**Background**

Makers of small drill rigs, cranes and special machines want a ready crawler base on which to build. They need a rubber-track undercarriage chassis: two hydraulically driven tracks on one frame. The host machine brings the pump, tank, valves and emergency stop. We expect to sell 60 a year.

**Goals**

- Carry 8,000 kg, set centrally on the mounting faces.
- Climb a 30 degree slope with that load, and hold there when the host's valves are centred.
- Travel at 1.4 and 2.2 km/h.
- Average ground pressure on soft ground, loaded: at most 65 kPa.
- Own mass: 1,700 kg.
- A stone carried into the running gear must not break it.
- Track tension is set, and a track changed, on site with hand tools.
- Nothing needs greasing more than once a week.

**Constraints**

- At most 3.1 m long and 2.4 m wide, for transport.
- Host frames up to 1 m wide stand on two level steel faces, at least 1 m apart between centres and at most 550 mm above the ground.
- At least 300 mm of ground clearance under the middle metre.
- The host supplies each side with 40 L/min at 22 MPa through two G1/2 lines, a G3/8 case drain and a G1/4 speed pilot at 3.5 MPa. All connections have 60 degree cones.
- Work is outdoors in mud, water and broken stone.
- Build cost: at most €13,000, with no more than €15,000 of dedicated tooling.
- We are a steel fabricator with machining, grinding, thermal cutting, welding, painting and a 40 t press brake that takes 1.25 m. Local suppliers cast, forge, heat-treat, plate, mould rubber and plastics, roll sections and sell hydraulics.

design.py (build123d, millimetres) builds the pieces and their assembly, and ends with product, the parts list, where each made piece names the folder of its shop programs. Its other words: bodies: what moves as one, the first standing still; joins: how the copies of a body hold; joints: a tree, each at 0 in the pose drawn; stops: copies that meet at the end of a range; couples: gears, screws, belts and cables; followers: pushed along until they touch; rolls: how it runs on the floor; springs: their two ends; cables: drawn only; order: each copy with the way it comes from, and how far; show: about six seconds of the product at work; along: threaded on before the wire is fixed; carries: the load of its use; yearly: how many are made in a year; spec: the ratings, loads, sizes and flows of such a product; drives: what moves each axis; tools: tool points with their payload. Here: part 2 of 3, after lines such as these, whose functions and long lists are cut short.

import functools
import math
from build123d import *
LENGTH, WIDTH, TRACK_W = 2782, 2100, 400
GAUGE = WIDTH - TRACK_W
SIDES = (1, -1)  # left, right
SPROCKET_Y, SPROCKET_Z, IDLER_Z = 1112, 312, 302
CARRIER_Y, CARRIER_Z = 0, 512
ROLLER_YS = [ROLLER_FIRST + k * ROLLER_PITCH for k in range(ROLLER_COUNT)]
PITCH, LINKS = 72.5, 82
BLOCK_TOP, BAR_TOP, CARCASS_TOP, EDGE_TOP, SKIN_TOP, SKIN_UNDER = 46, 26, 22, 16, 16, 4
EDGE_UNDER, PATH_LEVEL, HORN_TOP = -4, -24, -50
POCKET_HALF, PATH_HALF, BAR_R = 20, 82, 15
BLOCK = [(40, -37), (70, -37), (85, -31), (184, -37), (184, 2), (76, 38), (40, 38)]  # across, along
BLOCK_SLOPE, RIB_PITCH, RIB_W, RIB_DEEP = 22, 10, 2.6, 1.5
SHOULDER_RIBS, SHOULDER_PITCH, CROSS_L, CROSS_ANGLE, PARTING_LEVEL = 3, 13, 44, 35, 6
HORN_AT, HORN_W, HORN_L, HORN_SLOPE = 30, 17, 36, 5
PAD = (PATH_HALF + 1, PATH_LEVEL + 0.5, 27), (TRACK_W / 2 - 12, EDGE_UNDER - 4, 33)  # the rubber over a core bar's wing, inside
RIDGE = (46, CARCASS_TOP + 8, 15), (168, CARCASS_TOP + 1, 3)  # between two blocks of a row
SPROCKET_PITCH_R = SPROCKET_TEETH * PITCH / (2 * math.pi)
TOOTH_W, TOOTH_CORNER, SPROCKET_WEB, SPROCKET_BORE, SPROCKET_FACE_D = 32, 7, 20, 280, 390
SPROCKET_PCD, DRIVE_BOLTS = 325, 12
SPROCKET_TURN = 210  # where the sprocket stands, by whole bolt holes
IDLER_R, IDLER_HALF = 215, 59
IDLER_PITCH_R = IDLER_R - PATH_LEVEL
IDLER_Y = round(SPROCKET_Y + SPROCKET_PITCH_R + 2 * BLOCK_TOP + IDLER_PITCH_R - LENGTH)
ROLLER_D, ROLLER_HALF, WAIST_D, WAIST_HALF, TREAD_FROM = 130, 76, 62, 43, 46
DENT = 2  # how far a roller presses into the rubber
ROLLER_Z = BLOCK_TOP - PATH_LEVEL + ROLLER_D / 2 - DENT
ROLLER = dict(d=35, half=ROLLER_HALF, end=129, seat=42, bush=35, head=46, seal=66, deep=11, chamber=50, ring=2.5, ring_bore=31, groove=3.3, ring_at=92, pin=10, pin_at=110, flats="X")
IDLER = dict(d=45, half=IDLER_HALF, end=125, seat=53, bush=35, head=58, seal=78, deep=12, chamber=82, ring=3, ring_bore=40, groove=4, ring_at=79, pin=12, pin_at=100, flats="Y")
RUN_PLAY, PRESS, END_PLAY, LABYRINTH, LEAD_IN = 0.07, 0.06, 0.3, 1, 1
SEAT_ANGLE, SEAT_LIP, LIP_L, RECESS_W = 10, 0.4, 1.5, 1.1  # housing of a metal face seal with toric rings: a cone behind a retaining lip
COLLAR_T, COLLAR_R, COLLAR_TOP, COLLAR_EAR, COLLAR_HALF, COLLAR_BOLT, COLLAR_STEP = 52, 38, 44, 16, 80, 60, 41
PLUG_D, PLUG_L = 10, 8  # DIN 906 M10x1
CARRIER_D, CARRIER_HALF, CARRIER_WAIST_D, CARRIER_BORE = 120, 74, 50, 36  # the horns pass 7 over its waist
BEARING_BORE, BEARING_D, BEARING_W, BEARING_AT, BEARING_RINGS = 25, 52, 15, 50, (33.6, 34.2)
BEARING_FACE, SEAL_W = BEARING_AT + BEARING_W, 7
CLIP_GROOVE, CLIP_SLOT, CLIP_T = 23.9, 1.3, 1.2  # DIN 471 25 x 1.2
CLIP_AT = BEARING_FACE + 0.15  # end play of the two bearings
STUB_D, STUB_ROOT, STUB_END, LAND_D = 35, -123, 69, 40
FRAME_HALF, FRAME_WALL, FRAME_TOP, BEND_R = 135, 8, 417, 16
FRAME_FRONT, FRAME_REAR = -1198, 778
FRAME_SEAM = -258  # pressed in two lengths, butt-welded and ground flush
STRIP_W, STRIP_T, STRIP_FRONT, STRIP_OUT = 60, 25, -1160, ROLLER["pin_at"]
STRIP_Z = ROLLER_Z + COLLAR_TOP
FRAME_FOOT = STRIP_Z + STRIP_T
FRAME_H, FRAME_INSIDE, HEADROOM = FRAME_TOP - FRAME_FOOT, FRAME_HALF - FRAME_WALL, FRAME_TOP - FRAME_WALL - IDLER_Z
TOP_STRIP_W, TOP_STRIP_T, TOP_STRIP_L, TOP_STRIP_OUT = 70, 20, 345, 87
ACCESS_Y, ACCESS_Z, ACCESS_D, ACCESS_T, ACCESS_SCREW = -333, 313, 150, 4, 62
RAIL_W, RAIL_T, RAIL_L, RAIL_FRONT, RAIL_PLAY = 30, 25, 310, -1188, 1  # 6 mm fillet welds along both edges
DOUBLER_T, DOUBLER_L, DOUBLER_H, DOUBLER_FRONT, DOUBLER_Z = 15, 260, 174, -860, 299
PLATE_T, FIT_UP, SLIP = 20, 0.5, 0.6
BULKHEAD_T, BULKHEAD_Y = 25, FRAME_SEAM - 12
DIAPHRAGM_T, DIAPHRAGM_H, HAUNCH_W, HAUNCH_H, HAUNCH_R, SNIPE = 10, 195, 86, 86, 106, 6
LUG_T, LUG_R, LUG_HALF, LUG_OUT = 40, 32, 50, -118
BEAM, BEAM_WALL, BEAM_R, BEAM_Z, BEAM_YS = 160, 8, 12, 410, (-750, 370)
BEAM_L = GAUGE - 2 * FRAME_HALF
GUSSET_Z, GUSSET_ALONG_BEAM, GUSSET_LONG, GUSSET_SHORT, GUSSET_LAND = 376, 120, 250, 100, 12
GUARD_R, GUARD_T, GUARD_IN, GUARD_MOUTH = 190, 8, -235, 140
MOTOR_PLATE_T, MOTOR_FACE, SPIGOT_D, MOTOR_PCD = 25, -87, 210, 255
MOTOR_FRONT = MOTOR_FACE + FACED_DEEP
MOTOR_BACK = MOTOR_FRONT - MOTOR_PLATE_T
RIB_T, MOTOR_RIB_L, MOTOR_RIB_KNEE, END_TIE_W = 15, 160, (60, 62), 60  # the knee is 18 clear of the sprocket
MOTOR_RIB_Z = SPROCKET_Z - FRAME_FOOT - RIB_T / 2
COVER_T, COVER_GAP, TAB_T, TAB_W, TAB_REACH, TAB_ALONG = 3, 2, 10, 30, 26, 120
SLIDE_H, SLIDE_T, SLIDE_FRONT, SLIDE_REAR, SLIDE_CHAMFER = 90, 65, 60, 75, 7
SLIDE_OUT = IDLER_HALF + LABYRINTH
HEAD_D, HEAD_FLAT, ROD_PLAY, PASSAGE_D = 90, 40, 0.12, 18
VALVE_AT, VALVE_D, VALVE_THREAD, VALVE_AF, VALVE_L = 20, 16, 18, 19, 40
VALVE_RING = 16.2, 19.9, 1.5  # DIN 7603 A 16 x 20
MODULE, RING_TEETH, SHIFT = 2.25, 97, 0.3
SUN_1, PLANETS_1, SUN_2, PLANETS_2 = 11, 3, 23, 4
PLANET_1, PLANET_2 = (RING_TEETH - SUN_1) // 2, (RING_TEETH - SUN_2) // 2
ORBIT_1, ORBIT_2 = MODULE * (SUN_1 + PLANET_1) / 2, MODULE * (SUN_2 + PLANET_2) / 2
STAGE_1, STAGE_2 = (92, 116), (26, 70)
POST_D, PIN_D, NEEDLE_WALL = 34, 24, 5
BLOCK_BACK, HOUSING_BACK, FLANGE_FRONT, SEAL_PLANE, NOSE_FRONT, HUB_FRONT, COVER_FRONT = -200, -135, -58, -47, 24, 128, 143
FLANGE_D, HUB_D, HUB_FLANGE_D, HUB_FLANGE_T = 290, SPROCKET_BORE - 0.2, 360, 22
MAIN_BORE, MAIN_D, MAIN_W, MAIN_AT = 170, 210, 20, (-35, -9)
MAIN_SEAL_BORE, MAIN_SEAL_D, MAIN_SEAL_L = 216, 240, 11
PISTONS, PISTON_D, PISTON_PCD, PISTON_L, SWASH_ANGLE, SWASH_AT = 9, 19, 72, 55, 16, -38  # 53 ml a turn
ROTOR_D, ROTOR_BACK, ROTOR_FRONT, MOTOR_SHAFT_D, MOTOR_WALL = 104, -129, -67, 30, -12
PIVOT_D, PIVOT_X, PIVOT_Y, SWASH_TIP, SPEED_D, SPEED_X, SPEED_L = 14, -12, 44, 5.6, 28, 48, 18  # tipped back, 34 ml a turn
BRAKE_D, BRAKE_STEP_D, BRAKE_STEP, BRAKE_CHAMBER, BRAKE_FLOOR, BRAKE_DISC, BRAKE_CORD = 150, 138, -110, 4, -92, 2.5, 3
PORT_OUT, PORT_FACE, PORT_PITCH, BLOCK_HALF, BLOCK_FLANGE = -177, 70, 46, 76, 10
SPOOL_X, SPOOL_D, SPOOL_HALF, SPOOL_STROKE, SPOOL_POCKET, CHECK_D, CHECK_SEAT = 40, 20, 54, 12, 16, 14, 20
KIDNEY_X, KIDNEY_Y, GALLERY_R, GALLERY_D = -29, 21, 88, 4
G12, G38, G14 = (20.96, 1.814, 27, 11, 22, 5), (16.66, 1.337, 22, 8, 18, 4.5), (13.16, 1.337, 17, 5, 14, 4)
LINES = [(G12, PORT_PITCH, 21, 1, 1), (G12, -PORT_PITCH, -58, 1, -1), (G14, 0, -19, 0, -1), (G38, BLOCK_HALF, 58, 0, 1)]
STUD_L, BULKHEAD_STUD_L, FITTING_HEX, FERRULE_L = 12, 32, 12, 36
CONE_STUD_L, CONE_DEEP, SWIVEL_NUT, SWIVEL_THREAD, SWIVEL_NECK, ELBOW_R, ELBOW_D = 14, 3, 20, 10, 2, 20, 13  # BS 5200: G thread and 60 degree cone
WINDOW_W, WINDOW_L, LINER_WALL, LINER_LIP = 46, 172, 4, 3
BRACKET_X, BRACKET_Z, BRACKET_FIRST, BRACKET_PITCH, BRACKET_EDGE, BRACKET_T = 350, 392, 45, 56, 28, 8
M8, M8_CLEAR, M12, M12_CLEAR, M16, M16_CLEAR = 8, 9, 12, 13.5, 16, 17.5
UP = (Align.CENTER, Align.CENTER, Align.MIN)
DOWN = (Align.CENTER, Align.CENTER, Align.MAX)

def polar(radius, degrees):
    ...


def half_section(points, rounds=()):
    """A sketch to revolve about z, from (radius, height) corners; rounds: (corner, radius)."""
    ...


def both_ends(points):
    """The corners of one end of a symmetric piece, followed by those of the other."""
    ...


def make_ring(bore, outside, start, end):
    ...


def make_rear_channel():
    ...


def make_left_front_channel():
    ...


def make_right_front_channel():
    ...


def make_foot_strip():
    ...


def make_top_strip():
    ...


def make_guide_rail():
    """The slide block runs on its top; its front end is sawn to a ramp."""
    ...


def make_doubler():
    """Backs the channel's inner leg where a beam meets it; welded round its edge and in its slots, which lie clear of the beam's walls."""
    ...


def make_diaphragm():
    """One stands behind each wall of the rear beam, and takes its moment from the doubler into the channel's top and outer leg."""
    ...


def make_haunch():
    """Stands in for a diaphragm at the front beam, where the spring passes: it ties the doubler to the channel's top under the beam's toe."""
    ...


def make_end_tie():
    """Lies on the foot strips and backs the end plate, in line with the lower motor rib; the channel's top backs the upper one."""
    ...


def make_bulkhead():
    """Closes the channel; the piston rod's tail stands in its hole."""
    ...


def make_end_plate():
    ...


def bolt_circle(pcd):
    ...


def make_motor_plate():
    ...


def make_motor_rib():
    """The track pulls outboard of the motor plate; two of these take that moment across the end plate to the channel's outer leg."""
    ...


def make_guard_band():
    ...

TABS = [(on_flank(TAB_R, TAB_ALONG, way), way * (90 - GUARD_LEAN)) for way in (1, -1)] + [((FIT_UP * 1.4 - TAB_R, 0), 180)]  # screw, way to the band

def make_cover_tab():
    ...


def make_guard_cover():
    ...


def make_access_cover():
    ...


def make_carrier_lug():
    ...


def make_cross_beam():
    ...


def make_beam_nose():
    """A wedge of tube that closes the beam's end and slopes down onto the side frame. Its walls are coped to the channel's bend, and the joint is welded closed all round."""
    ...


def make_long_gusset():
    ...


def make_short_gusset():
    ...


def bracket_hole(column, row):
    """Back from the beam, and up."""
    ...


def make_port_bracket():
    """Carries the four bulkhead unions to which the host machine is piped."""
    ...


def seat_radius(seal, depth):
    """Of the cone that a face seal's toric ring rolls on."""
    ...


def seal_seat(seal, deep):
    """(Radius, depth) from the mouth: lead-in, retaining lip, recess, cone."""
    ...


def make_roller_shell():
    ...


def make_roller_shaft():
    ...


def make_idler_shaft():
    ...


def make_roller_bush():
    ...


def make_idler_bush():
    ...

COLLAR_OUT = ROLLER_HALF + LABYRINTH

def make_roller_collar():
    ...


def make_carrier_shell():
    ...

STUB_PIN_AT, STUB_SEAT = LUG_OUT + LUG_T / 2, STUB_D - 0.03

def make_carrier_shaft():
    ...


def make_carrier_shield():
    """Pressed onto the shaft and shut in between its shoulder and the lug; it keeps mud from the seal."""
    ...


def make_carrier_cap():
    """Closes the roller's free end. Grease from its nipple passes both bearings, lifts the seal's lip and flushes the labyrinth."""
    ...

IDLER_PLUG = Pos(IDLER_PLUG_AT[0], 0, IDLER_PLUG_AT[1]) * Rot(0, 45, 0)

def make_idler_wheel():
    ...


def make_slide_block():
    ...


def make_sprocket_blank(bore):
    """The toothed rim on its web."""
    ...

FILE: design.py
def make_sprocket():
    with BuildPart() as sprocket:
        add(make_sprocket_blank(SPROCKET_BORE))
        chamfer([e for e in sprocket.edges().filter_by(GeomType.CIRCLE) if abs(e.radius - SPROCKET_BORE / 2) < 0.01], LEAD_IN)
        with Locations(*bolt_circle(SPROCKET_PCD)):
            Cylinder(M16_CLEAR / 2, TOOTH_W, mode=Mode.SUBTRACT)
    return sprocket.part


# ================================================================ Track (bought)

WHEELS = [(SPROCKET_Y, SPROCKET_Z, SPROCKET_PITCH_R), (CARRIER_Y, CARRIER_Z, CARRIER_D / 2 - DENT - PATH_LEVEL), (IDLER_Y, IDLER_Z, IDLER_PITCH_R),
          *((y, ROLLER_Z, ROLLER_D / 2 - DENT - PATH_LEVEL) for y in (ROLLER_YS[0], ROLLER_YS[-1]))]


def track_runs():
    """The cord line, forward over the top: for each wheel, the angle at which it arrives, its wrap, and the straight run that follows."""
    leaves = []
    for (y, z, r), (y2, z2, r2) in zip(WHEELS, WHEELS[1:] + WHEELS[:1]):
        apart = math.hypot(y2 - y, z2 - z)
        leaves.append((math.atan2(z2 - z, y2 - y) - math.acos((r - r2) / apart), math.sqrt(apart**2 - (r - r2) ** 2)))
    return [(wheel, arrives, (angle - arrives) % math.tau, run) for wheel, (arrives, _), (angle, run) in zip(WHEELS, leaves[-1:] + leaves, leaves)]


LOOP = sum(wheel[2] * wrap + run for wheel, _, wrap, run in track_runs())  # 82 links of 72.5


def on_track(distance):
    """The plane at that distance along the cords: its y runs with the track, its z outward."""
    distance %= LOOP
    for (y, z, r), arrives, wrap, run in track_runs():
        if distance <= r * wrap + run + 1e-6:
            angle, straight = arrives + min(distance / r, wrap), max(distance - r * wrap, 0)
            outward, onward = Vector(0, math.cos(angle), math.sin(angle)), Vector(0, -math.sin(angle), math.cos(angle))
            return Plane(Vector(0, y, z) + outward * r + onward * straight, (-1, 0, 0), outward)
        distance -= r * wrap + run


def make_loop(corners):
    """An endless band of that section (across, level) along the cords."""
    lengths, distance = [], 0
    for (y, z, r), _, wrap, run in track_runs():
        planes = [on_track(distance), on_track(distance + r * wrap)]
        bent, straight = (Face(Wire.make_polygon([plane.from_local_coords((x, 0, level)) for x, level in corners])) for plane in planes)
        lengths += [Solid.revolve(bent, math.degrees(wrap), Axis((0, y, z), (1, 0, 0))), Solid.extrude(straight, planes[1].y_dir * run)]
        distance += r * wrap + run
    with BuildPart() as loop:
        add(lengths)
    return loop.part


def make_hump(outline, level, foot, slope):
    """A flat top of that outline at that level, with flanks that widen toward its foot."""
    with BuildPart() as hump:
        with BuildSketch(Plane.XY.offset(level)):
            Polygon(*outline, align=None)
        extrude(amount=foot - level, dir=(0, 0, 1))
        draft(hump.faces().filter_by(Axis.Z, reverse=True), Plane.XY.offset(level), math.copysign(slope, level - foot))
    return hump.part


def oblong(x, width, length):
    return [(x - width / 2, -length / 2), (x + width / 2, -length / 2), (x + width / 2, length / 2), (x - width / 2, length / 2)]


def make_tread_block(way):
    """A ribbed block of one row."""
    with BuildPart() as block:
        add(make_hump([(way * x, y) for x, y in BLOCK][::way], BLOCK_TOP, SKIN_UNDER + 3, BLOCK_SLOPE))
        with BuildSketch(Plane.XZ):
            with Locations(*((way * x, BLOCK_TOP) for x in range(BLOCK[0][0] + RIB_PITCH + 1, BLOCK[3][0] - 5, RIB_PITCH))):
                Polygon((0, -RIB_DEEP), (RIB_W, RIB_DEEP), (-RIB_W, RIB_DEEP), align=None)
        extrude(amount=PITCH, both=True, mode=Mode.SUBTRACT)
        (edge, rear), (_, front) = BLOCK[3:5]
        down = polar(1, BLOCK_SLOPE - 90)
        with BuildSketch(Plane((way * edge, (rear + front) / 2, BLOCK_TOP), (0, 1, 0), (way * down[0], 0, down[1]))):  # lines down its shoulder
            with GridLocations(SHOULDER_PITCH, 0, SHOULDER_RIBS, 1):
                Rectangle(RIB_DEEP, RIB_DEEP, rotation=45)
        extrude(amount=BLOCK_TOP - EDGE_TOP, both=True, mode=Mode.SUBTRACT)
    return block.part


def make_cross():
    """The cut in the skin over a sprocket pocket, where it bursts to let mud out."""
    with BuildPart() as cross:
        with BuildSketch(Plane.XY.offset(SKIN_TOP)):
            for way in (1, -1):
                Rectangle(CROSS_L, RIB_DEEP, rotation=way * CROSS_ANGLE)
        extrude(amount=RIB_DEEP, both=True)
    return cross.part


def make_wedge(way, inner, outer, foot):
    """Runs across the track; each end is (across, level, half length)."""
    with BuildPart() as wedge:
        with BuildSketch(Plane.XZ):
            Polygon(*((way * x, level) for x, level in ((inner[0], foot), inner[:2], outer[:2], (outer[0], foot))), align=None)
        extrude(amount=PITCH, both=True)
        with BuildSketch():
            Polygon(*[(way * x, y) for x, y in ((inner[0], -inner[2]), (outer[0], -outer[2]), (outer[0], outer[2]), (inner[0], inner[2]))][::way], align=None)
        extrude(amount=BLOCK_TOP, both=True, mode=Mode.INTERSECT)
    return wedge.part


def make_link():
    """What one forged core bar shows under its rubber: the round that the sprocket pulls on, two guide horns, and a ridge outside."""
    with BuildPart() as link:
        with BuildSketch(Plane.YZ):
            with Locations((0, PATH_LEVEL + BAR_R)):
                Circle(BAR_R)
                Rectangle(2 * BAR_R, SKIN_TOP - 2 - PATH_LEVEL - BAR_R, align=(Align.CENTER, Align.MIN))
        extrude(amount=POCKET_HALF + 6, both=True)
        add(make_hump(oblong(0, 54, 28), BAR_TOP, SKIN_UNDER + 2, BLOCK_SLOPE))
        add([make_hump(oblong(way * HORN_AT, HORN_W, HORN_L), HORN_TOP, EDGE_UNDER, HORN_SLOPE) for way in (1, -1)])
    return link.part


@functools.cache
def make_right_track():
    half = TRACK_W / 2
    side = [(POCKET_HALF, SKIN_UNDER), (POCKET_HALF, PATH_LEVEL), (PATH_HALF, PATH_LEVEL), (PATH_HALF + 10, PATH_LEVEL + 11), (half - 3, EDGE_UNDER), (half, EDGE_UNDER + 3),
            (half, PARTING_LEVEL - 1), (half - 1, PARTING_LEVEL), (half, PARTING_LEVEL + 1), (half, EDGE_TOP - 3), (half - 3, EDGE_TOP), (half - 26, CARCASS_TOP), (25, CARCASS_TOP), (23, SKIN_TOP)]
    first = (math.radians(SPROCKET_TURN) - track_runs()[0][1]) * SPROCKET_PITCH_R
    link, cross, pads = make_link(), make_cross(), [make_wedge(way, *PAD, 2) for way in (1, -1)]
    blocks, ridges = [make_tread_block(way) for way in (1, -1)], [make_wedge(way, *RIDGE, SKIN_UNDER + 3) for way in (-1, 1)]
    features = []
    for k in range(LINKS):
        here = first + k * LOOP / LINKS
        features += [on_track(here) * piece for piece in (link, *pads, ridges[k % 2])]
        behind, ahead = on_track(here + BLOCK[0][1]).origin, on_track(here - BLOCK[0][1]).origin
        features.append(Plane((behind + ahead) / 2, (-1, 0, 0), Vector(-1, 0, 0).cross(ahead - behind)) * blocks[k % 2])
    with BuildPart() as track:
        add(make_loop([*side, *((-x, level) for x, level in reversed(side))]))
        with BuildSketch(*(Plane.YZ.offset(x) for x in (TREAD_FROM - 2, -ROLLER_HALF - 2))):  # the rollers' dents
            with Locations(*((y, ROLLER_Z) for y in ROLLER_YS)):
                Circle(ROLLER_D / 2)
            with Locations((CARRIER_Y, CARRIER_Z)):
                Circle(CARRIER_D / 2)
        extrude(amount=ROLLER_HALF - TREAD_FROM + 4, mode=Mode.SUBTRACT)
        add([on_track(first + (k + 0.5) * LOOP / LINKS) * cross for k in range(LINKS)], clean=False, mode=Mode.SUBTRACT)
        add(features, clean=False)
    return track.part


def make_left_track():
    return make_right_track().mirror(Plane.YZ)


# ================================================================ Travel drive (bought), along z with its ports toward +x


def gear_outline(teeth, shift, inside=False):
    """Involute teeth, one centred on +x; inside: the room within a ring gear."""
    pitch, pressure = MODULE * teeth / 2, math.radians(20)
    base = pitch * math.cos(pressure)
    root, tip = pitch + MODULE * (shift - (1 if inside else 1.25)), pitch + MODULE * (shift + (1.25 if inside else 1))
    thickness = math.pi / 2 + 2 * shift * math.tan(pressure) + (0.05 if inside else -0.05)

    def half_angle(radius):
        roll = math.acos(min(base / radius, 1))
        return math.degrees(thickness / teeth + math.tan(pressure) - pressure - math.tan(roll) + roll)

    start = max(base, root)
    radii, step = (start, (start + tip) / 2, tip), 360 / teeth
    edges = []
    for k in range(teeth):
        rising, falling = ([polar(r, k * step + way * half_angle(r)) for r in radii] for way in (-1, 1))
        feet = polar(root, k * step + half_angle(root)), polar(root, (k + 1) * step - half_angle(root))
        edges += [Edge.make_three_point_arc(*rising), Edge.make_line(rising[-1], falling[-1]), Edge.make_three_point_arc(*falling), Edge.make_line(*feet)]
        if start > root:
            edges += [Edge.make_line(falling[0], feet[0]), Edge.make_line(feet[1], polar(start, (k + 1) * step - half_angle(start)))]
    return Face(Wire(edges))


def planet_places(count, orbit, sun, planet):
    """Where each planet stands, turned so that its teeth mesh."""
    angles = [k * 360 / count for k in range(count)]
    return [Pos(*polar(orbit, a)) * Rot(0, 0, a + 180 - (180 - sun * a) / planet) for a in angles]


FIRST_PLANETS, SECOND_PLANETS = planet_places(PLANETS_1, ORBIT_1, SUN_1, PLANET_1), planet_places(PLANETS_2, ORBIT_2, SUN_2, PLANET_2)
PISTON_XY = [polar(PISTON_PCD / 2, k * 360 / PISTONS) for k in range(PISTONS)]
PISTON_PLACES = [Pos(x, y, SWASH_AT + x * math.tan(math.radians(SWASH_ANGLE)) - PISTON_D / 2 / math.cos(math.radians(SWASH_ANGLE)) - 0.02) for x, y in PISTON_XY]


def gallery(diameter, *corners):
    """Oil ways from corner to corner; each runs a little past the one that it meets."""
    ways = [(Vector(a), Vector(b) - Vector(a), diameter / 2 - 0.2 * (k % 2)) for k, (a, b) in enumerate(zip(corners, corners[1:]))]
    return [Solid.make_cylinder(r, run.length + 2 * r, Plane(start - run.normalized() * r, z_dir=run)) for start, run, r in ways]


def main_seat(way):
    """The seat of one half of the hub's face seal, from its mouth."""
    return [(r, SEAL_PLANE + way * (LABYRINTH / 2 + depth)) for r, depth in seal_seat(MAIN_SEAL_D, MAIN_SEAL_L - LABYRINTH / 2)]


PIVOTS = [(PIVOT_X, way * PIVOT_Y, MOTOR_WALL) for way in (1, -1)]


def make_drive_housing():
    spigot, flange, nose, seal = SPIGOT_D / 2 - 0.02, FLANGE_D / 2, MAIN_BORE / 2, MAIN_SEAL_D / 2
    behind_piston, chamber = MOTOR_WALL + SPEED_L + 2, BRAKE_STEP - BRAKE_CHAMBER / 2
    with BuildPart() as housing:
        revolve(half_section([(BRAKE_D / 2, HOUSING_BACK), (spigot - 2, HOUSING_BACK), (spigot, HOUSING_BACK + 4), (spigot, MOTOR_FACE), (flange, MOTOR_FACE), (flange, FLANGE_FRONT), (seal + 10, FLANGE_FRONT),
                              (seal + 10, SEAL_PLANE - LABYRINTH / 2), *main_seat(-1), (nose + 8, SEAL_PLANE - MAIN_SEAL_L), (nose + 8, MAIN_AT[0]), (nose, MAIN_AT[0]), (nose, NOSE_FRONT),
                              (17, NOSE_FRONT), (17, 13), (23.5, 13), (23.5, MOTOR_WALL + 16), (31, MOTOR_WALL + 16), (31, MOTOR_WALL), (63, MOTOR_WALL), (63, BRAKE_FLOOR),
                              (BRAKE_STEP_D / 2, BRAKE_FLOOR), (BRAKE_STEP_D / 2, BRAKE_STEP), (BRAKE_D / 2, BRAKE_STEP)]), Axis.Z)
        with Locations(*(Pos(0, 0, NOSE_FRONT) * place for place in SECOND_PLANETS)):
            Cylinder(POST_D / 2, STAGE_2[1] + 1 - NOSE_FRONT, align=UP)
        with Locations(*((x, y, MOTOR_FACE) for x, y in bolt_circle(MOTOR_PCD))):
            Cylinder(M16 / 2, FLANGE_FRONT - MOTOR_FACE, align=UP, mode=Mode.SUBTRACT)
        with Locations(*PIVOTS):
            Sphere(PIVOT_D / 2, mode=Mode.SUBTRACT)
        with Locations((SPEED_X, 0, MOTOR_WALL)):  # the speed piston's bore
            Cylinder(SPEED_D / 2, SPEED_L + 5, align=UP, mode=Mode.SUBTRACT)
        add(gallery(GALLERY_D, (GALLERY_R, 0, HOUSING_BACK), (nose - 13, 0, behind_piston), (SPEED_X, 0, behind_piston)), mode=Mode.SUBTRACT)  # from the pilot port
        add(gallery(GALLERY_D - 1, (-GALLERY_R, 0, HOUSING_BACK), (-GALLERY_R, 0, chamber), (-BRAKE_D / 2, 0, chamber)), mode=Mode.SUBTRACT)  # to the brake's chamber
    return housing.part


# The valve block's ports: size, mouth, and the way out. It has a case drain on each side, so that either hand has one on top
PORTS = [*((size, (PORT_FACE, up, PORT_OUT), (1, 0, 0)) for size, up, *_ in LINES[:3]), *((G38, (0, way * BLOCK_HALF, PORT_OUT), (0, way, 0)) for way in (1, -1))]
PORT_DEEP = STUD_L + 3


def make_valve_block():
    """Oil goes in past a check valve and out past the spool, which it has pushed over; the spool then also feeds the brake."""
    rim, flange, pilot, working = SPIGOT_D / 2 - 3, HOUSING_BACK - BLOCK_FLANGE / 2, PORT_FACE - PORT_DEEP + 1, G12[3]
    with BuildPart() as block:
        with Locations((0, 0, HOUSING_BACK)):
            Cylinder(rim, BLOCK_FLANGE, align=DOWN)
            Box(2 * PORT_FACE, 2 * BLOCK_HALF, HOUSING_BACK - BLOCK_BACK, align=DOWN)
            Cylinder(rim, HOUSING_BACK - BLOCK_BACK, align=DOWN, mode=Mode.INTERSECT)
            Cylinder(21, 13, align=DOWN, mode=Mode.SUBTRACT)  # the rear bearing's seat
        with Locations(*((*polar(rim - 10, way * angle), HOUSING_BACK - BLOCK_FLANGE) for angle in (15, 68, 112, 165) for way in (1, -1))):  # heads of its screws
            Cylinder(7, 8, align=DOWN)
        for size, mouth, out in PORTS:
            with Locations(Plane(mouth, z_dir=out)):
                Cylinder(size[0] / 2, PORT_DEEP, align=DOWN, mode=Mode.SUBTRACT)
        with Locations((SPOOL_X, 0, PORT_OUT)):
            Cylinder(SPOOL_D / 2, 2 * BLOCK_HALF, rotation=(90, 0, 0), mode=Mode.SUBTRACT)
            with GridLocations(0, 2 * PORT_PITCH, 1, 2):
                Cylinder(SPOOL_D / 2 + 3.5, working + 1, rotation=(90, 0, 0), mode=Mode.SUBTRACT)
        for way in (1, -1):
            port, motor = way * PORT_PITCH, way * KIDNEY_Y
            with Locations(Plane((CHECK_SEAT, port, PORT_OUT), z_dir=(1, 0, 0))):
                Cylinder(working / 2, PORT_FACE - CHECK_SEAT, align=UP, mode=Mode.SUBTRACT)
                Cylinder(CHECK_D / 2, PORT_FACE + CHECK_SEAT, align=DOWN, mode=Mode.SUBTRACT)
            add(gallery(working, (SPOOL_X, motor, PORT_OUT), (KIDNEY_X, motor, PORT_OUT), (KIDNEY_X, motor, HOUSING_BACK)), mode=Mode.SUBTRACT)
            add(gallery(working - 2, (0, port, PORT_OUT), (0, motor + way * 3, PORT_OUT)), mode=Mode.SUBTRACT)
            add(gallery(2, (SPOOL_X + 12.5, port + way * 3, PORT_OUT), (SPOOL_X + 9, way * (SPOOL_HALF + SPOOL_STROKE - 2), PORT_OUT)), mode=Mode.SUBTRACT)  # to the spool's end
            add(gallery(G38[3], (0, way * (BLOCK_HALF - PORT_DEEP), PORT_OUT), (0, way * (BRAKE_D / 2 - 7), HOUSING_BACK)), mode=Mode.SUBTRACT)  # case drain
        add(gallery(GALLERY_D, (pilot, 0, PORT_OUT), (pilot, 0, flange), (GALLERY_R, 0, flange), (GALLERY_R, 0, HOUSING_BACK)), mode=Mode.SUBTRACT)
        add(gallery(GALLERY_D, (SPOOL_X, 0, PORT_OUT), (SPOOL_X, 0, PORT_OUT + 20), (6 - PORT_FACE, 0, PORT_OUT + 20), (6 - PORT_FACE, 0, flange), (-GALLERY_R, 0, flange), (-GALLERY_R, 0, HOUSING_BACK)), mode=Mode.SUBTRACT)
    return block.part


def make_counterbalance_spool():
    """Centred, it shuts both ways out of the motor."""
    # its damping and the brake's bleed to the case are not drawn
    land, floor = SPOOL_D / 2, SPOOL_HALF - SPOOL_POCKET
    lands = [(0, floor), (6, floor), (6, SPOOL_HALF), (land, SPOOL_HALF), (land, KIDNEY_Y + 10), (4, KIDNEY_Y + 10), (4, KIDNEY_Y - 10), (land, KIDNEY_Y - 10)]
    with BuildPart() as spool:
        revolve(half_section(both_ends(lands)), Axis.Z)
    return spool.part


def make_spool_spring():
    """The room that it takes as fitted."""
    return make_ring(8, 11.5, SPOOL_HALF - SPOOL_POCKET, SPOOL_HALF + SPOOL_STROKE)


def make_spool_cap():
    with BuildPart() as cap:
        with Locations((0, 0, BLOCK_HALF)):
            Cylinder(SPOOL_D / 2, BLOCK_HALF - SPOOL_HALF - SPOOL_STROKE, align=DOWN)
            Cylinder(SPOOL_D / 2 + 3, 5, align=UP)
    return cap.part


def make_check_valve():
    """Its poppet lies on its seat at z = 0."""
    # poppet, spring and plug are drawn as one
    plug, seat, back = CHECK_D / 2, G12[3] / 2, -PORT_FACE - CHECK_SEAT
    with BuildPart() as valve:
        revolve(half_section([(0, 2), (seat - 2, 2), (seat + 1, -1), (seat + 1, -5), (3, -5), (3, back / 2), (plug, back / 2), (plug, back), (plug + 3, back), (plug + 3, back - 5), (0, back - 5)]), Axis.Z)
    return valve.part


def make_valve_plate():
    with BuildPart() as plate:
        with BuildSketch(Plane.XY.offset(HOUSING_BACK)):
            Circle(ROTOR_D / 2 - 2)
            Circle(22, mode=Mode.SUBTRACT)
            for start in (25, 205):  # kidney ports
                SlotArc(Edge.make_circle(PISTON_PCD / 2, start_angle=start, end_angle=start + 130), 10, mode=Mode.SUBTRACT)
        extrude(amount=ROTOR_BACK - HOUSING_BACK - 0.05)
    return plate.part


def make_cylinder_barrel():
    with BuildPart() as barrel:
        add(make_ring(MOTOR_SHAFT_D, ROTOR_D, ROTOR_BACK, ROTOR_FRONT))
        with Locations(*((x, y, ROTOR_FRONT) for x, y in PISTON_XY)):
            Hole(PISTON_D / 2, 52)
            Hole(5)
    return barrel.part


def make_motor_piston():
    radius = PISTON_D / 2 - 0.02
    with BuildPart() as piston:
        with BuildSketch(Plane.XZ):
            with BuildLine():
                Polyline((0, radius), (0, -10), (6, -10), (6, -PISTON_L), (radius, -PISTON_L), (radius, 0))
                RadiusArc((radius, 0), (0, radius), -radius)
            make_face()
        revolve(axis=Axis.Z)
    return piston.part


def make_swash_plate():
    """Rocks on two balls; behind its thick side a second face is cut away, on which it lies in the fast range."""
    with BuildPart() as plate:
        add(make_ring(MOTOR_SHAFT_D + 8, 118, ROTOR_FRONT, MOTOR_WALL))
        split(bisect_by=Plane((0, 0, SWASH_AT), z_dir=(-math.sin(math.radians(SWASH_ANGLE)), 0, math.cos(math.radians(SWASH_ANGLE)))), keep=Keep.TOP)
        split(bisect_by=Plane((PIVOT_X, 0, MOTOR_WALL), z_dir=(-math.sin(math.radians(SWASH_TIP)), 0, math.cos(math.radians(SWASH_TIP)))), keep=Keep.BOTTOM)
        with Locations(*PIVOTS):
            Sphere(PIVOT_D / 2, mode=Mode.SUBTRACT)
    return plate.part


def make_pivot_ball():
    with BuildPart() as ball:
        Sphere(PIVOT_D / 2 - 0.01)
    return ball.part


def make_speed_piston():
    """Pushes on the swash plate's thin side."""
    with BuildPart() as piston:
        with Locations((SPEED_X, 0, MOTOR_WALL)):
            Cylinder(SPEED_D / 2, SPEED_L, align=UP)
    return piston.part


def make_motor_shaft():
    """With the first sun cut on its end."""
    shaft = MOTOR_SHAFT_D / 2
    with BuildPart() as motor:
        revolve(half_section([(0, HOUSING_BACK - 12), (9.98, HOUSING_BACK - 12), (9.98, HOUSING_BACK + 1), (shaft, HOUSING_BACK + 1), (shaft, ROTOR_FRONT), (shaft - 0.02, ROTOR_FRONT), (shaft - 0.02, NOSE_FRONT - 4),
                              (10, NOSE_FRONT), (10, STAGE_1[0] - 1), (0, STAGE_1[0] - 1)]), Axis.Z)
        extrude(Plane.XY.offset(STAGE_1[0] - 1) * gear_outline(SUN_1, SHIFT), STAGE_1[1] - STAGE_1[0] + 2, dir=(0, 0, 1))
    return motor.part


def make_brake_disc():
    return make_ring(ROTOR_D, BRAKE_STEP_D - 6, -BRAKE_DISC + 0.05, -0.05)


def make_brake_plate():
    return make_ring(ROTOR_D + 4, BRAKE_STEP_D, -BRAKE_DISC, 0)


BRAKE_STACK = BRAKE_FLOOR - 4 * BRAKE_DISC


BRAKE_SEALS = [(BRAKE_D, BRAKE_STEP - BRAKE_CHAMBER - 7), (BRAKE_STEP_D, BRAKE_STEP + 4)]  # bore, level
BRAKE_GROOVE = 0.8 * BRAKE_CORD


def make_brake_piston():
    """Oil under its step, between the two seals, lifts it against the spring."""
    with BuildPart() as piston:
        add(make_ring(ROTOR_D + 4, BRAKE_STEP_D, HOUSING_BACK + 7, BRAKE_STACK))
        add(make_ring(ROTOR_D + 4, BRAKE_D, HOUSING_BACK + 7, BRAKE_STEP - BRAKE_CHAMBER))
        add([make_ring(bore - 2 * BRAKE_GROOVE, bore + 1, level - 2, level + 2) for bore, level in BRAKE_SEALS], mode=Mode.SUBTRACT)
    return piston.part


def make_brake_seal(bore, level):
    with BuildPart() as ring:
        with Locations((0, 0, level)):
            Torus((bore - BRAKE_GROOVE) / 2, BRAKE_CORD / 2)
    return ring.part


def make_brake_spring():
    with BuildPart() as disc:
        revolve(half_section([(ROTOR_D / 2 + 4, HOUSING_BACK + 7), (ROTOR_D / 2 + 4, HOUSING_BACK + 3), (BRAKE_D / 2 - 1, HOUSING_BACK), (BRAKE_D / 2 - 1, HOUSING_BACK + 4)]), Axis.Z)
    return disc.part


def make_bearing(bore, outside, start, width):
    """A closed rolling bearing: two rings with their shields between."""
    inner, outer, wall = bore / 2, outside / 2, (outside - bore) / 7
    face = [(inner, 0), (inner + wall, 0), (inner + wall, 0.8), (outer - wall, 0.8), (outer - wall, 0), (outer, 0)]
    with BuildPart() as bearing:
        revolve(half_section([*((r, start + z) for r, z in face), *((r, start + width - z) for r, z in reversed(face))]), Axis.Z)
    return bearing.part


MAIN_BALL, MAIN_BALLS = 12, 36


def make_main_inner_ring():
    """With its balls."""
    middle = (MAIN_BORE + MAIN_D) / 4
    with BuildPart() as ring:
        add(make_ring(MAIN_BORE, 2 * middle - MAIN_BALL + 3, 0, MAIN_W))
        with Locations((0, 0, MAIN_W / 2)), PolarLocations(middle, MAIN_BALLS, start_angle=5):
            Sphere(MAIN_BALL / 2)
    return ring.part


def make_main_outer_ring():
    middle = (MAIN_BORE + MAIN_D) / 4
    with BuildPart() as ring:
        add(make_ring(2 * middle + MAIN_BALL - 3, MAIN_D, 0, MAIN_W))
        with Locations((0, 0, MAIN_W / 2)):
            Torus(middle, MAIN_BALL / 2 + 0.04, mode=Mode.SUBTRACT)
    return ring.part


def make_ring_nut():
    with BuildPart() as nut:
        add(make_ring(MAIN_BORE, MAIN_BORE + 22, MAIN_AT[1] + MAIN_W, NOSE_FRONT - 1))
        with Locations((0, 0, NOSE_FRONT - 3)), PolarLocations(MAIN_BORE / 2 + 11, 4):
            Box(8, 12, 6, mode=Mode.SUBTRACT)
    return nut.part


def make_drive_hub():
    """Carries the sprocket; the ring gear is cut inside it."""
    hub, seat, under = HUB_D / 2, MAIN_D / 2, -SPROCKET_WEB / 2
    with BuildPart() as drum:
        revolve(half_section([(hub - 4, SEAL_PLANE + LABYRINTH / 2), (hub, under - HUB_FLANGE_T), (HUB_FLANGE_D / 2, under - HUB_FLANGE_T), (HUB_FLANGE_D / 2, under), (hub, under), (hub, 14), (hub - 2, 18),
                              (hub - 2, HUB_FRONT), (118, HUB_FRONT), (118, STAGE_1[1] + 2), (seat, STAGE_1[1] + 2), (seat, MAIN_AT[1]), (seat - 5, MAIN_AT[1]), (seat - 5, MAIN_AT[0] + MAIN_W), (seat, MAIN_AT[0] + MAIN_W),
                              (seat, SEAL_PLANE + MAIN_SEAL_L), *reversed(main_seat(1))]), Axis.Z)
        extrude(Plane.XY.offset(NOSE_FRONT - 4) * gear_outline(RING_TEETH, -SHIFT, inside=True), HUB_FRONT, dir=(0, 0, 1), mode=Mode.SUBTRACT)
        with Locations(*((x, y, under) for x, y in bolt_circle(SPROCKET_PCD))):
            Cylinder(M16 / 2, HUB_FLANGE_T, align=DOWN, mode=Mode.SUBTRACT)
    return drum.part


COVER_PLUGS = [(0, 0), (0, 55), (0, -55)]


def make_gearbox_cover():
    rim = HUB_D / 2 - 2
    with BuildPart() as cover:
        revolve(half_section([(0, HUB_FRONT + 1), (108, HUB_FRONT + 1), (110, HUB_FRONT - 8), (118, HUB_FRONT - 8), (118, HUB_FRONT), (rim - 1, HUB_FRONT), (rim, HUB_FRONT + 1), (rim, COVER_FRONT - 2), (rim - 2, COVER_FRONT),
                              (0, COVER_FRONT)]), Axis.Z)
        with BuildSketch(Plane.XY.offset(COVER_FRONT)):  # its sunk cap screws
            with PolarLocations(rim - 13, 16):
                Circle(8)
                Circle(6.5, mode=Mode.SUBTRACT)
                RegularPolygon(3, 6, major_radius=False)
        extrude(amount=-6, mode=Mode.SUBTRACT)
        with Locations(*((x, y, COVER_FRONT) for x, y in COVER_PLUGS)):
            Hole(G38[0] / 2)
    return cover.part


def make_oil_plug():
    with BuildPart() as plug:
        Cylinder(G38[0] / 2, 12, align=DOWN)
        Cylinder(11, 3, align=UP)
        with BuildSketch(Plane.XY.offset(3)):
            RegularPolygon(4, 6, major_radius=False)
        extrude(amount=-7.5, mode=Mode.SUBTRACT)
    return plug.part


def make_gear(teeth, shift, bore, start, end):
    with BuildPart() as gear:
        extrude(Plane.XY.offset(start) * gear_outline(teeth, shift), end - start, dir=(0, 0, 1))
        with Locations((0, 0, end)):
            Hole(bore / 2)
    return gear.part


CARRIER_FACE = STAGE_1[0] - 1


def make_first_carrier():
    """Floats on the second sun's teeth."""
    with BuildPart() as carrier:
        with BuildSketch(Plane.XY.offset(CARRIER_FACE)):
            Circle(ORBIT_1 + 20)
            add(gear_outline(SUN_2, SHIFT), mode=Mode.SUBTRACT)
        extrude(amount=-13)
        with Locations(*(Pos(0, 0, CARRIER_FACE) * place for place in FIRST_PLANETS)):
            Cylinder(PIN_D / 2, STAGE_1[1] + 1 - CARRIER_FACE, align=UP)
    return carrier.part


def make_first_retainer():
    return make_ring(2 * ORBIT_1 - 40, 2 * ORBIT_1 + 40, STAGE_1[1] + 1, STAGE_1[1] + 6)


def make_second_retainer():
    return make_ring(2 * ORBIT_2 - 50, 2 * ORBIT_2 + 50, STAGE_2[1] + 1, STAGE_2[1] + 6)


# ================================================================ Seals, hose ends and fasteners (bought)


TORIC_CORD, TORIC_SQUEEZE, TORIC_AT, RAMP_ANGLE = 6, 0.6, 6, 15  # squeezed from each side; its depth in the seat


def toric_centre(outside):
    """Radius and height of a face seal's rubber ring, which rolls between the seat's cone and the iron ring's ramp."""
    return seat_radius(outside, TORIC_AT) - (TORIC_CORD / 2 - TORIC_SQUEEZE) / math.cos(math.radians(SEAT_ANGLE)), TORIC_AT + LABYRINTH / 2


def make_face_seal(bore, outside, length):
    """One iron ring of a metal face seal: its lapped face lies on z = 0, and the rubber ring presses on its ramp."""
    inner, rim, (r, z) = bore / 2, outside / 2 - 2, toric_centre(outside)
    dr, dz = polar(TORIC_CORD / 2 - TORIC_SQUEEZE, RAMP_ANGLE)
    ramp = [(r - dr + (z - dz - level) * math.tan(math.radians(RAMP_ANGLE)), level) for level in (3, length - 1.5)]
    with BuildPart() as seal:
        revolve(half_section([(inner + 1.5, 0.01), (rim, 0.01), (rim, 2), *ramp, (inner, length - 1.5), (inner, 1.5)]), Axis.Z)
    return seal.part


def make_toric_ring(outside):
    radius, height = toric_centre(outside)
    with BuildPart() as ring:
        with Locations((0, 0, height)):
            Torus(radius, TORIC_CORD / 2)
    return ring.part


def seal_sizes(axle):
    """Bore, seat and length of one half of an axle's face seal."""
    return axle["head"] + 2, axle["seal"], axle["deep"] + LABYRINTH / 2


def seal_halves(axle):
    """Where the turning and the fixed half lie."""
    face = shift(axle["half"] + LABYRINTH / 2)
    return face * FLIP, face


def make_o_ring(axle):
    with BuildPart() as ring:
        Torus((axle["ring_bore"] + axle["ring"]) / 2, axle["ring"] / 2)
    return ring.part


def make_lip_seal(bore, outside, start, height, flare=0):
    """A U-cup with its heel at start, open toward +z; each lip stands proud by that share of its width."""
    r, w = bore / 2, (outside - bore) / 2
    corners = [(0.5, 0.55), (0.3, 1), (0.12, 1), (-flare, 0.82), (0.05, 0.4), (0, 0), (1, 0), (1, 0.4), (1 + flare, 0.82), (0.88, 1), (0.7, 1)]
    with BuildPart() as seal:
        revolve(half_section([(r + a * w, start + b * height) for a, b in corners]), Axis.Z)
    return seal.part


def make_shaft_seal(bore, outside):
    """DIN 3760 A: its heel lies on z = 0, and its lip points to +z."""
    r, h, w = bore / 2, (outside - bore) / 2, SEAL_W
    ring = [(0.93, 0), (1, 0.1), (1, 0.9), (0.93, 1), (0.76, 1), (0.72, 0.95), (0.72, 0.28)]
    lips = [(0.3, 0.28), (0.25, 0.42), (0.3, 0.56), (0.4, 0.6), (0.4, 0.72), (0.3, 0.76), (0.36, 0.88), (0.23, 0.95), (0, 0.72), (0.15, 0.28), (0.15, 0.1), (0.25, 0)]
    with BuildPart() as seal:
        revolve(half_section([*((r + a * h, b * w) for a, b in ring), *((r + a * w, b * w) for a, b in lips)]), Axis.Z)
    return seal.part

def make_circlip():
    inner = CLIP_GROOVE / 2
    with BuildPart() as ring:
        with BuildSketch():
            with Locations((0, 0.6)):
                Circle(inner + 2.4)
            with Locations((0, -0.6 * inner)):
                Rectangle(12.2, inner, align=(Align.CENTER, Align.MAX))
            Circle(inner + 4.4, mode=Mode.INTERSECT)
            Circle(inner, mode=Mode.SUBTRACT)
            Rectangle(4.2, 2 * inner, align=(Align.CENTER, Align.MAX), mode=Mode.SUBTRACT)
            with Locations((-4.1, -13.7), (4.1, -13.7)):
                Circle(1, mode=Mode.SUBTRACT)
        extrude(amount=CLIP_T)
    return ring.part


def make_hexagon(flats, height):
    with BuildPart() as hexagon:
        with BuildSketch():
            RegularPolygon(flats / 2, 6, major_radius=False)
        extrude(amount=height)
        Cone(0.475 * flats + 1.732 * height, 0.475 * flats, height, align=UP, mode=Mode.INTERSECT)
    return hexagon.part


def make_nut(thread, flats, height):
    with BuildPart() as nut:
        add(make_hexagon(flats, height))
        Cylinder(thread / 2, height, align=UP, mode=Mode.SUBTRACT)
    return nut.part


FLANGE_BOLTS = {M12: (1.75, 16, 11.5, 26.6, 1.8), M16: (2, 21, 14.4, 35, 2.4)}  # DIN 6921: pitch, across flats, head, flange, its edge


def make_flange_bolt(thread, length):
    pitch, flats, head, flange, edge = FLANGE_BOLTS[thread]
    with BuildPart() as bolt:
        add(make_hexagon(flats, head))
        revolve(half_section([(0, -length), (thread / 2 - 0.7 * pitch, -length), (thread / 2, pitch - length), (thread / 2, 0), (flange / 2, 0), (flange / 2, edge), (flats / 2 - 1, edge + 0.25 * (flange - flats)), (0, edge)]), Axis.Z)
    return bolt.part


CAP_SCREWS = {M8: (1.25, 13, 6), M16: (2, 24, 14)}  # ISO 4762: pitch, head, socket


def make_cap_screw(thread, length):
    pitch, head, socket = CAP_SCREWS[thread]
    with BuildPart() as screw:
        revolve(half_section([(0, -length), ((thread - pitch) / 2, -length), (thread / 2, pitch / 2 - length), (thread / 2, 0), (head / 2, 0), (head / 2, 0.9 * thread), (head / 2 - 0.1 * thread, thread), (0, thread)]), Axis.Z)
        with BuildSketch(Plane.XY.offset(thread)):
            RegularPolygon(socket / 2, 6, major_radius=False)
        extrude(amount=-0.55 * thread, mode=Mode.SUBTRACT)
    return screw.part


SPRING_PINS = {10: (60, 2, 2.2), 12: (80, 2.5, 2.2)}  # ISO 8752: length, wall, tapered end


def make_spring_pin(diameter):
    length, wall, taper = SPRING_PINS[diameter]
    with BuildPart() as pin:
        with Locations((0, 0, -length / 2)):
            Cylinder(diameter / 2, length)
            chamfer(pin.edges().filter_by(GeomType.CIRCLE), taper, wall / 2)
            Cylinder(diameter / 2 - wall, length, mode=Mode.SUBTRACT)
        with Locations((0, -diameter / 2, -length / 2)):
            Box(0.12 * diameter, diameter, length, mode=Mode.SUBTRACT)
    return pin.part


def make_taper_plug():
    with BuildPart() as plug:
        Cone(PLUG_D / 2 - PLUG_L / 32, PLUG_D / 2, PLUG_L, align=DOWN)
        with BuildSketch():
            RegularPolygon(2.5, 6, major_radius=False)
        extrude(amount=-4, mode=Mode.SUBTRACT)
    return plug.part


def make_grease_valve():
    """Its nipple holds the grease in; backed off a turn, it lets the grease out and the track goes slack."""
    with BuildPart() as valve:
        add(make_hexagon(VALVE_AF, VALVE_L))
        Cylinder(VALVE_D / 2, VALVE_THREAD, align=DOWN)
        with Locations((0, 0, VALVE_L)):
            Hole(5, 8)
            Hole(2)
    return valve.part


def make_grease_nipple():
    """DIN 71412 A, M10x1."""
    with BuildPart() as nipple:
        with BuildSketch():
            RegularPolygon(5.5, 6, major_radius=False, rotation=30)
        extrude(amount=3)
        revolve(half_section([(0, -5.5), (4.4, -5.5), (5, -4.9), (5, 0), (3, 0), (3, 3), (2.45, 4.4), (2.45, 5.8), (3.25, 6.8), (3.25, 7.9), (1.6, 10.5), (0, 10.5)]), Axis.Z)
        with Locations((0, 0, 10.5)):
            Cylinder(1, 1, mode=Mode.SUBTRACT)
            with Locations((0, 0, -0.9)):
                Sphere(0.9)  # the ball that closes it
        with Locations((0, 0, -5.5)):
            Cylinder(1.25, 8.5, align=UP, mode=Mode.SUBTRACT)
    return nipple.part


def cone_radius(bore):
    return bore / 2 + CONE_DEEP * math.tan(math.radians(30))


def make_union(size, stud, coned=False):
    """A hexagon between two male threads. The one toward +z has the 60 degree seat for a swivel nut's nipple; coned: so has the stud toward -z."""
    thread, _, flats, bore, _, _ = size
    major, tip = thread / 2, FITTING_HEX + CONE_STUD_L
    with BuildPart() as union:
        add(make_hexagon(flats, FITTING_HEX))
        revolve(half_section([(0, -stud), (major - 1, -stud), (major, 1 - stud), (major, tip - 1), (major - 1, tip), (0, tip)]), Axis.Z)
        with Locations(Pos(0, 0, tip), *[Pos(0, 0, -stud) * Rot(180, 0, 0)] * coned):
            CounterSinkHole(bore / 2, cone_radius(bore), counter_sink_angle=60)
    return union.part


def make_swivel_nut(size):
    """Its rim lies on z = 0; it turns on the hose's nipple and draws that into the cone."""
    # nut and nipple are drawn as one
    thread, _, flats, bore, _, _ = size
    with BuildPart() as nut:
        add(make_hexagon(flats, SWIVEL_NUT))
        Cylinder(thread / 2, SWIVEL_THREAD, align=UP, mode=Mode.SUBTRACT)
        with Locations((0, 0, SWIVEL_THREAD)):
            Cone(bore / 2, cone_radius(bore), CONE_DEEP, align=DOWN)
        Cylinder(bore / 2, SWIVEL_NUT, align=UP, mode=Mode.SUBTRACT)
    return nut.part


def make_hose_end(size):
    """A straight crimped end with a swivel nut; its ferrule points to +z."""
    _, _, _, bore, hose, _ = size
    with BuildPart() as end:
        add(make_swivel_nut(size))
        add(make_ring(bore, hose - 4, SWIVEL_NUT, SWIVEL_NUT + SWIVEL_NECK))
        add(make_ring(bore, hose + 6, SWIVEL_NUT + SWIVEL_NECK, SWIVEL_NUT + SWIVEL_NECK + FERRULE_L))
    return end.part


def make_elbow_end(size):
    """A bent crimped end with a swivel nut; its ferrule points to +x."""
    _, _, _, bore, hose, _ = size
    with BuildPart() as end:
        add(make_swivel_nut(size))
        with BuildSketch(Plane.XY.offset(SWIVEL_NUT)):
            Circle(ELBOW_D / 2)
            Circle(bore / 2, mode=Mode.SUBTRACT)
        revolve(axis=Axis((ELBOW_R, 0, SWIVEL_NUT), (0, 1, 0)), revolution_arc=90)
        with Locations(Plane((ELBOW_R, 0, SWIVEL_NUT + ELBOW_R), z_dir=(1, 0, 0))):
            add(make_ring(bore, hose + 6, 0, FERRULE_L))
    return end.part


def make_window_liner():
    with BuildPart() as liner:
        with BuildSketch():
            SlotOverall(WINDOW_L, WINDOW_W, rotation=90)
        extrude(amount=PLATE_T)
        with BuildSketch(Plane.XY.offset(-LINER_LIP), Plane.XY.offset(PLATE_T)):
            SlotOverall(WINDOW_L + 2 * LINER_LIP, WINDOW_W + 2 * LINER_LIP, rotation=90)
        extrude(amount=LINER_LIP)
        with BuildSketch():
            SlotOverall(WINDOW_L - 2 * LINER_WALL, WINDOW_W - 2 * LINER_WALL, rotation=90)
        extrude(amount=2 * PLATE_T, both=True, mode=Mode.SUBTRACT)
    return liner.part


# ================================================================ Places

FORWARD, BACK, ABOVE, BELOW = (0, -1, 0), (0, 1, 0), (0, 0, 1), (0, 0, -1)
WAYS = (1, -1)


def point(side, out, y, z):
    return [side * (GAUGE / 2 + out), y, z]


def place(origin, x_dir, z_dir):
    return Plane(tuple(origin), x_dir, z_dir).location


def along(side, out, y, z):
    """For a bar that lies along the frame, from its front end."""
    return place(point(side, out, y, z), BACK, ABOVE)


def crosswise(side, y, z, out=0, way=1):
    """z points outward (way -1: inward), x forward."""
    return place(point(side, out, y, z), FORWARD, (side * way, 0, 0))


def upright(side, y, z, way=1):
    """z points outward (way -1: inward), y up."""
    return place(point(side, 0, y, z), (0, side * way, 0), (side * way, 0, 0))


def lengthwise(side, y, z=IDLER_Z, z_dir=FORWARD, out=0):
    """z points along the frame, x outward."""
    return place(point(side, out, y, z), (side, 0, 0), z_dir)


def athwart(side, y, thickness):
    """For a plate across the channel, from its front face: x outward, y up from the idler's axis."""
    return lengthwise(side, y + thickness * (side > 0), z_dir=(0, -side, 0))


def shift(z):
    return Pos(0, 0, z)


FLIP, ACROSS_Y, ACROSS_X = Rot(180, 0, 0), Rot(90, 0, 0), Rot(0, 90, 0)
ROLLER_AXLES = [(side, y, ROLLER_Z) for side in SIDES for y in ROLLER_YS]
ROLLER_ENDS = [upright(*axle, way) for axle in ROLLER_AXLES for way in WAYS]
CARRIER_ENDS = [upright(side, CARRIER_Y, CARRIER_Z, way) for side in SIDES for way in WAYS]
CARRIERS = CARRIER_ENDS[::2]
IDLER_ENDS = [crosswise(side, IDLER_Y, IDLER_Z, way=way) for side in SIDES for way in WAYS]
DRIVES = [crosswise(side, SPROCKET_Y, SPROCKET_Z) for side in SIDES]
RODS = [lengthwise(side, BULKHEAD_Y) for side in SIDES]
VALVES = [rod * Pos(HEAD_FLAT + VALVE_RING[2], 0, VALVE_AT) * ACROSS_X for rod in RODS]
BRACKETS = [place((side * (BRACKET_X + BRACKET_T / 2) - BRACKET_T / 2, BEAM_YS[1] + BEAM / 2, BRACKET_Z), BACK, (1, 0, 0)) for side in SIDES]
RAILS = [place(point(side, w * (FRAME_INSIDE - RAIL_W / 2), RAIL_FRONT, IDLER_Z + v * (SLIDE_H / 2 + RAIL_PLAY + RAIL_T)), BACK, (0, 0, -v)) for side in SIDES for w in WAYS for v in WAYS]
SPOOL_ENDS = [Pos(SPOOL_X, 0, PORT_OUT) * Rot(way * 90, 0, 0) for way in WAYS]
DIAPHRAGM_YS = BEAM_YS[1] - BEAM / 2, BEAM_YS[1] + BEAM / 2 - DIAPHRAGM_T
GUSSET_CORNERS = [(side, y + way * BEAM / 2, way) for y in BEAM_YS for way in (-1, 1) for side in SIDES]


def gusset_place(side, y, way):
    up = -side * way
    return place(point(side, -FRAME_HALF, y, GUSSET_Z + PLATE_T * (up < 0)), (-side, 0, 0), (0, 0, up))


def motor_port(side, size, up):
    """The case drain stands on top of the valve block, the others on its front."""
    if size == G38:
        return place(point(side, PORT_OUT, SPROCKET_Y, SPROCKET_Z + up), FORWARD, ABOVE)
    return lengthwise(side, SPROCKET_Y - PORT_FACE, SPROCKET_Z + up, out=PORT_OUT)


def host_port(side, column, row):
    back, up = bracket_hole(column, row)
    return place((side * (BRACKET_X + BRACKET_T), BEAM_YS[1] + BEAM / 2 + back, BRACKET_Z + up), FORWARD, (side, 0, 0))


def motor_ports(size):
    return [motor_port(side, size, up) for side in SIDES for kind, up, *_ in LINES if kind == size]


def host_ports(size):
    return [host_port(side, *where) for side in SIDES for kind, _, _, *where in LINES if kind == size]


def spring_pins(diameter, middles):
    return copies(make_spring_pin(diameter), [middle * shift(SPRING_PINS[diameter][0] / 2) for middle in middles])


def copies(piece, places):
    return [where * piece for where in places]


def in_drives(piece, places=(Pos(),)):
    return [drive * where * piece for drive in DRIVES for where in places]


def on_ends(piece, ends, where):
    return [end * where * piece for end in ends]


if __name__ == "__main__":
    roller_seal, idler_seal, main_seal = make_face_seal(*seal_sizes(ROLLER)), make_face_seal(*seal_sizes(IDLER)), make_face_seal(MAIN_SEAL_BORE, MAIN_SEAL_D, MAIN_SEAL_L)
    assembly = Compound(children=[
        place(point(1, 0, FRAME_FRONT, FRAME_TOP), BACK, BELOW) * make_left_front_channel(),  # Left front channel-1
        place(point(-1, 0, FRAME_FRONT, FRAME_TOP), BACK, BELOW) * make_right_front_channel(),  # Right front channel-1
        *copies(make_rear_channel(), [place(point(s, 0, FRAME_SEAM, FRAME_TOP), BACK, BELOW) for s in SIDES]),  # Rear channel
        *copies(make_foot_strip(), [along(s, w * STRIP_OUT, STRIP_FRONT, STRIP_Z) for s in SIDES for w in WAYS]),  # Foot strip
        *copies(make_top_strip(), [along(s, w * TOP_STRIP_OUT, BEAM_YS[0] - BEAM / 2 - TOP_STRIP_L, FRAME_TOP) for s in SIDES for w in WAYS]),  # Top strip
        *copies(make_guide_rail(), RAILS),  # Guide rail
        *copies(make_doubler(), [upright(s, y, DOUBLER_Z) * shift(-FRAME_INSIDE) for s in SIDES for y in (DOUBLER_FRONT + DOUBLER_L / 2, BEAM_YS[1])]),  # Doubler
        *copies(make_bulkhead(), [athwart(s, BULKHEAD_Y, BULKHEAD_T) for s in SIDES]),  # Bulkhead
        *copies(make_diaphragm(), [athwart(s, y, DIAPHRAGM_T) for s in SIDES for y in DIAPHRAGM_YS]),  # Diaphragm
        *copies(make_haunch(), [athwart(s, BEAM_YS[0] + (BEAM - BEAM_WALL - RIB_T) / 2, RIB_T) for s in SIDES]),  # Haunch
        *copies(make_end_tie(), [Pos(s * GAUGE / 2 - FRAME_INSIDE, FRAME_REAR - END_TIE_W / 2, FRAME_FOOT) for s in SIDES]),  # End tie
        *copies(make_end_plate(), [lengthwise(s, FRAME_REAR, SPROCKET_Z, BACK) for s in SIDES]),  # End plate
        *in_drives(make_motor_plate(), [shift(MOTOR_BACK)]),  # Motor plate
        *copies(make_motor_rib(), [place(point(s, MOTOR_FRONT, FRAME_REAR + PLATE_T, SPROCKET_Z + w * MOTOR_RIB_Z), (s, 0, 0), (0, 0, s)) * shift(-RIB_T / 2) for s in SIDES for w in WAYS]),  # Motor rib
        *in_drives(make_guard_band(), [shift(GUARD_IN)]),  # Guard band
        *in_drives(make_cover_tab(), [Pos(*at, GUARD_IN + COVER_T) * Rot(0, 0, turn) for at, turn in TABS]),  # Cover tab
        *on_ends(make_carrier_lug(), CARRIERS, shift(LUG_OUT)),  # Carrier lug
        *copies(make_cross_beam(), [Pos(-BEAM_L / 2, y, BEAM_Z) for y in BEAM_YS]),  # Cross beam
        *copies(make_beam_nose(), [place(point(s, -FRAME_HALF, y, FRAME_TOP), (s, 0, 0), ABOVE) for y in BEAM_YS for s in SIDES]),  # Beam nose
        *copies(make_long_gusset(), [gusset_place(*corner) for corner in GUSSET_CORNERS[:2]]),  # Long gusset
        *copies(make_short_gusset(), [gusset_place(*corner) for corner in GUSSET_CORNERS[2:]]),  # Short gusset
        *copies(make_port_bracket(), BRACKETS),  # Port bracket
        *in_drives(make_guard_cover(), [shift(GUARD_IN)]),  # Guard cover
        *copies(make_access_cover(), [upright(s, ACCESS_Y, ACCESS_Z) * shift(FRAME_HALF) for s in SIDES]),  # Access cover
        *copies(make_cap_screw(M8, 12), [d * Pos(*at, GUARD_IN) * FLIP for d in DRIVES for at, _ in TABS] + [upright(s, ACCESS_Y, ACCESS_Z + w * ACCESS_SCREW) * shift(FRAME_HALF + ACCESS_T) for s in SIDES for w in WAYS]),  # Cover screw

        *copies(make_roller_shell(), ROLLER_ENDS[::2]),  # Roller shell
        *copies(make_roller_shaft(), ROLLER_ENDS[::2]),  # Roller shaft
        *on_ends(make_roller_bush(), ROLLER_ENDS, shift(ROLLER_HALF - ROLLER["deep"])),  # Roller bush
        *on_ends(roller_seal, ROLLER_ENDS, seal_halves(ROLLER)[0]),  # Roller turning seal
        *on_ends(roller_seal, ROLLER_ENDS, seal_halves(ROLLER)[1]),  # Roller fixed seal
        *copies(make_toric_ring(ROLLER["seal"]), [end * half for end in ROLLER_ENDS for half in seal_halves(ROLLER)]),  # Roller toric ring
        *on_ends(make_o_ring(ROLLER), ROLLER_ENDS, shift(ROLLER["ring_at"])),  # Roller O-ring
        *on_ends(make_roller_collar(), ROLLER_ENDS, shift(COLLAR_OUT)),  # Roller collar
        *spring_pins(ROLLER["pin"], [end * shift(ROLLER["pin_at"]) * ACROSS_Y for end in ROLLER_ENDS] + [end * shift(STUB_PIN_AT) * ACROSS_X for end in CARRIERS]),  # Roller pin
        *copies(make_flange_bolt(M16, 50), [end * Pos(w * COLLAR_BOLT, COLLAR_EAR, STRIP_OUT) * ACROSS_Y for end in ROLLER_ENDS for w in WAYS]),  # Roller bolt
        *copies(make_taper_plug(), [end * Pos(WAIST_D / 2 - 1, 0, 0) * ACROSS_X for end in ROLLER_ENDS[::2]] + [end * IDLER_PLUG * shift(-0.5) for end in IDLER_ENDS[::2]]),  # Oil plug

        *copies(make_carrier_shell(), CARRIERS),  # Carrier shell
        *copies(make_carrier_shaft(), CARRIERS),  # Carrier shaft
        *copies(make_ring(BEARING_BORE, BEARING_RINGS[0], 0, BEARING_W), [end * shift(BEARING_AT) for end in CARRIER_ENDS]),  # Carrier bearing inner ring
        *copies(make_ring(BEARING_RINGS[1], BEARING_D, 0, BEARING_W), [end * shift(BEARING_AT) for end in CARRIER_ENDS]),  # Carrier bearing outer ring
        *on_ends(make_shaft_seal(LAND_D, BEARING_D), CARRIERS, shift(SEAL_W - CARRIER_HALF) * FLIP),  # Carrier seal
        *copies(make_carrier_shield(), CARRIERS),  # Carrier shield
        *on_ends(make_circlip(), CARRIERS, shift(CLIP_AT + CLIP_SLOT - CLIP_T)),  # Carrier circlip
        *on_ends(make_carrier_cap(), CARRIERS, shift(CARRIER_HALF - SEAL_W)),  # Carrier cap

        *copies(make_idler_wheel(), IDLER_ENDS[::2]),  # Idler wheel
        *copies(make_idler_shaft(), IDLER_ENDS[::2]),  # Idler shaft
        *on_ends(make_idler_bush(), IDLER_ENDS, shift(IDLER_HALF - IDLER["deep"])),  # Idler bush
        *on_ends(idler_seal, IDLER_ENDS, seal_halves(IDLER)[0]),  # Idler turning seal
        *on_ends(idler_seal, IDLER_ENDS, seal_halves(IDLER)[1]),  # Idler fixed seal
        *copies(make_toric_ring(IDLER["seal"]), [end * half for end in IDLER_ENDS for half in seal_halves(IDLER)]),  # Idler toric ring
        *on_ends(make_o_ring(IDLER), IDLER_ENDS, shift(IDLER["ring_at"])),  # Idler O-ring
        *on_ends(make_slide_block(), IDLER_ENDS, shift(SLIDE_OUT)),  # Slide block
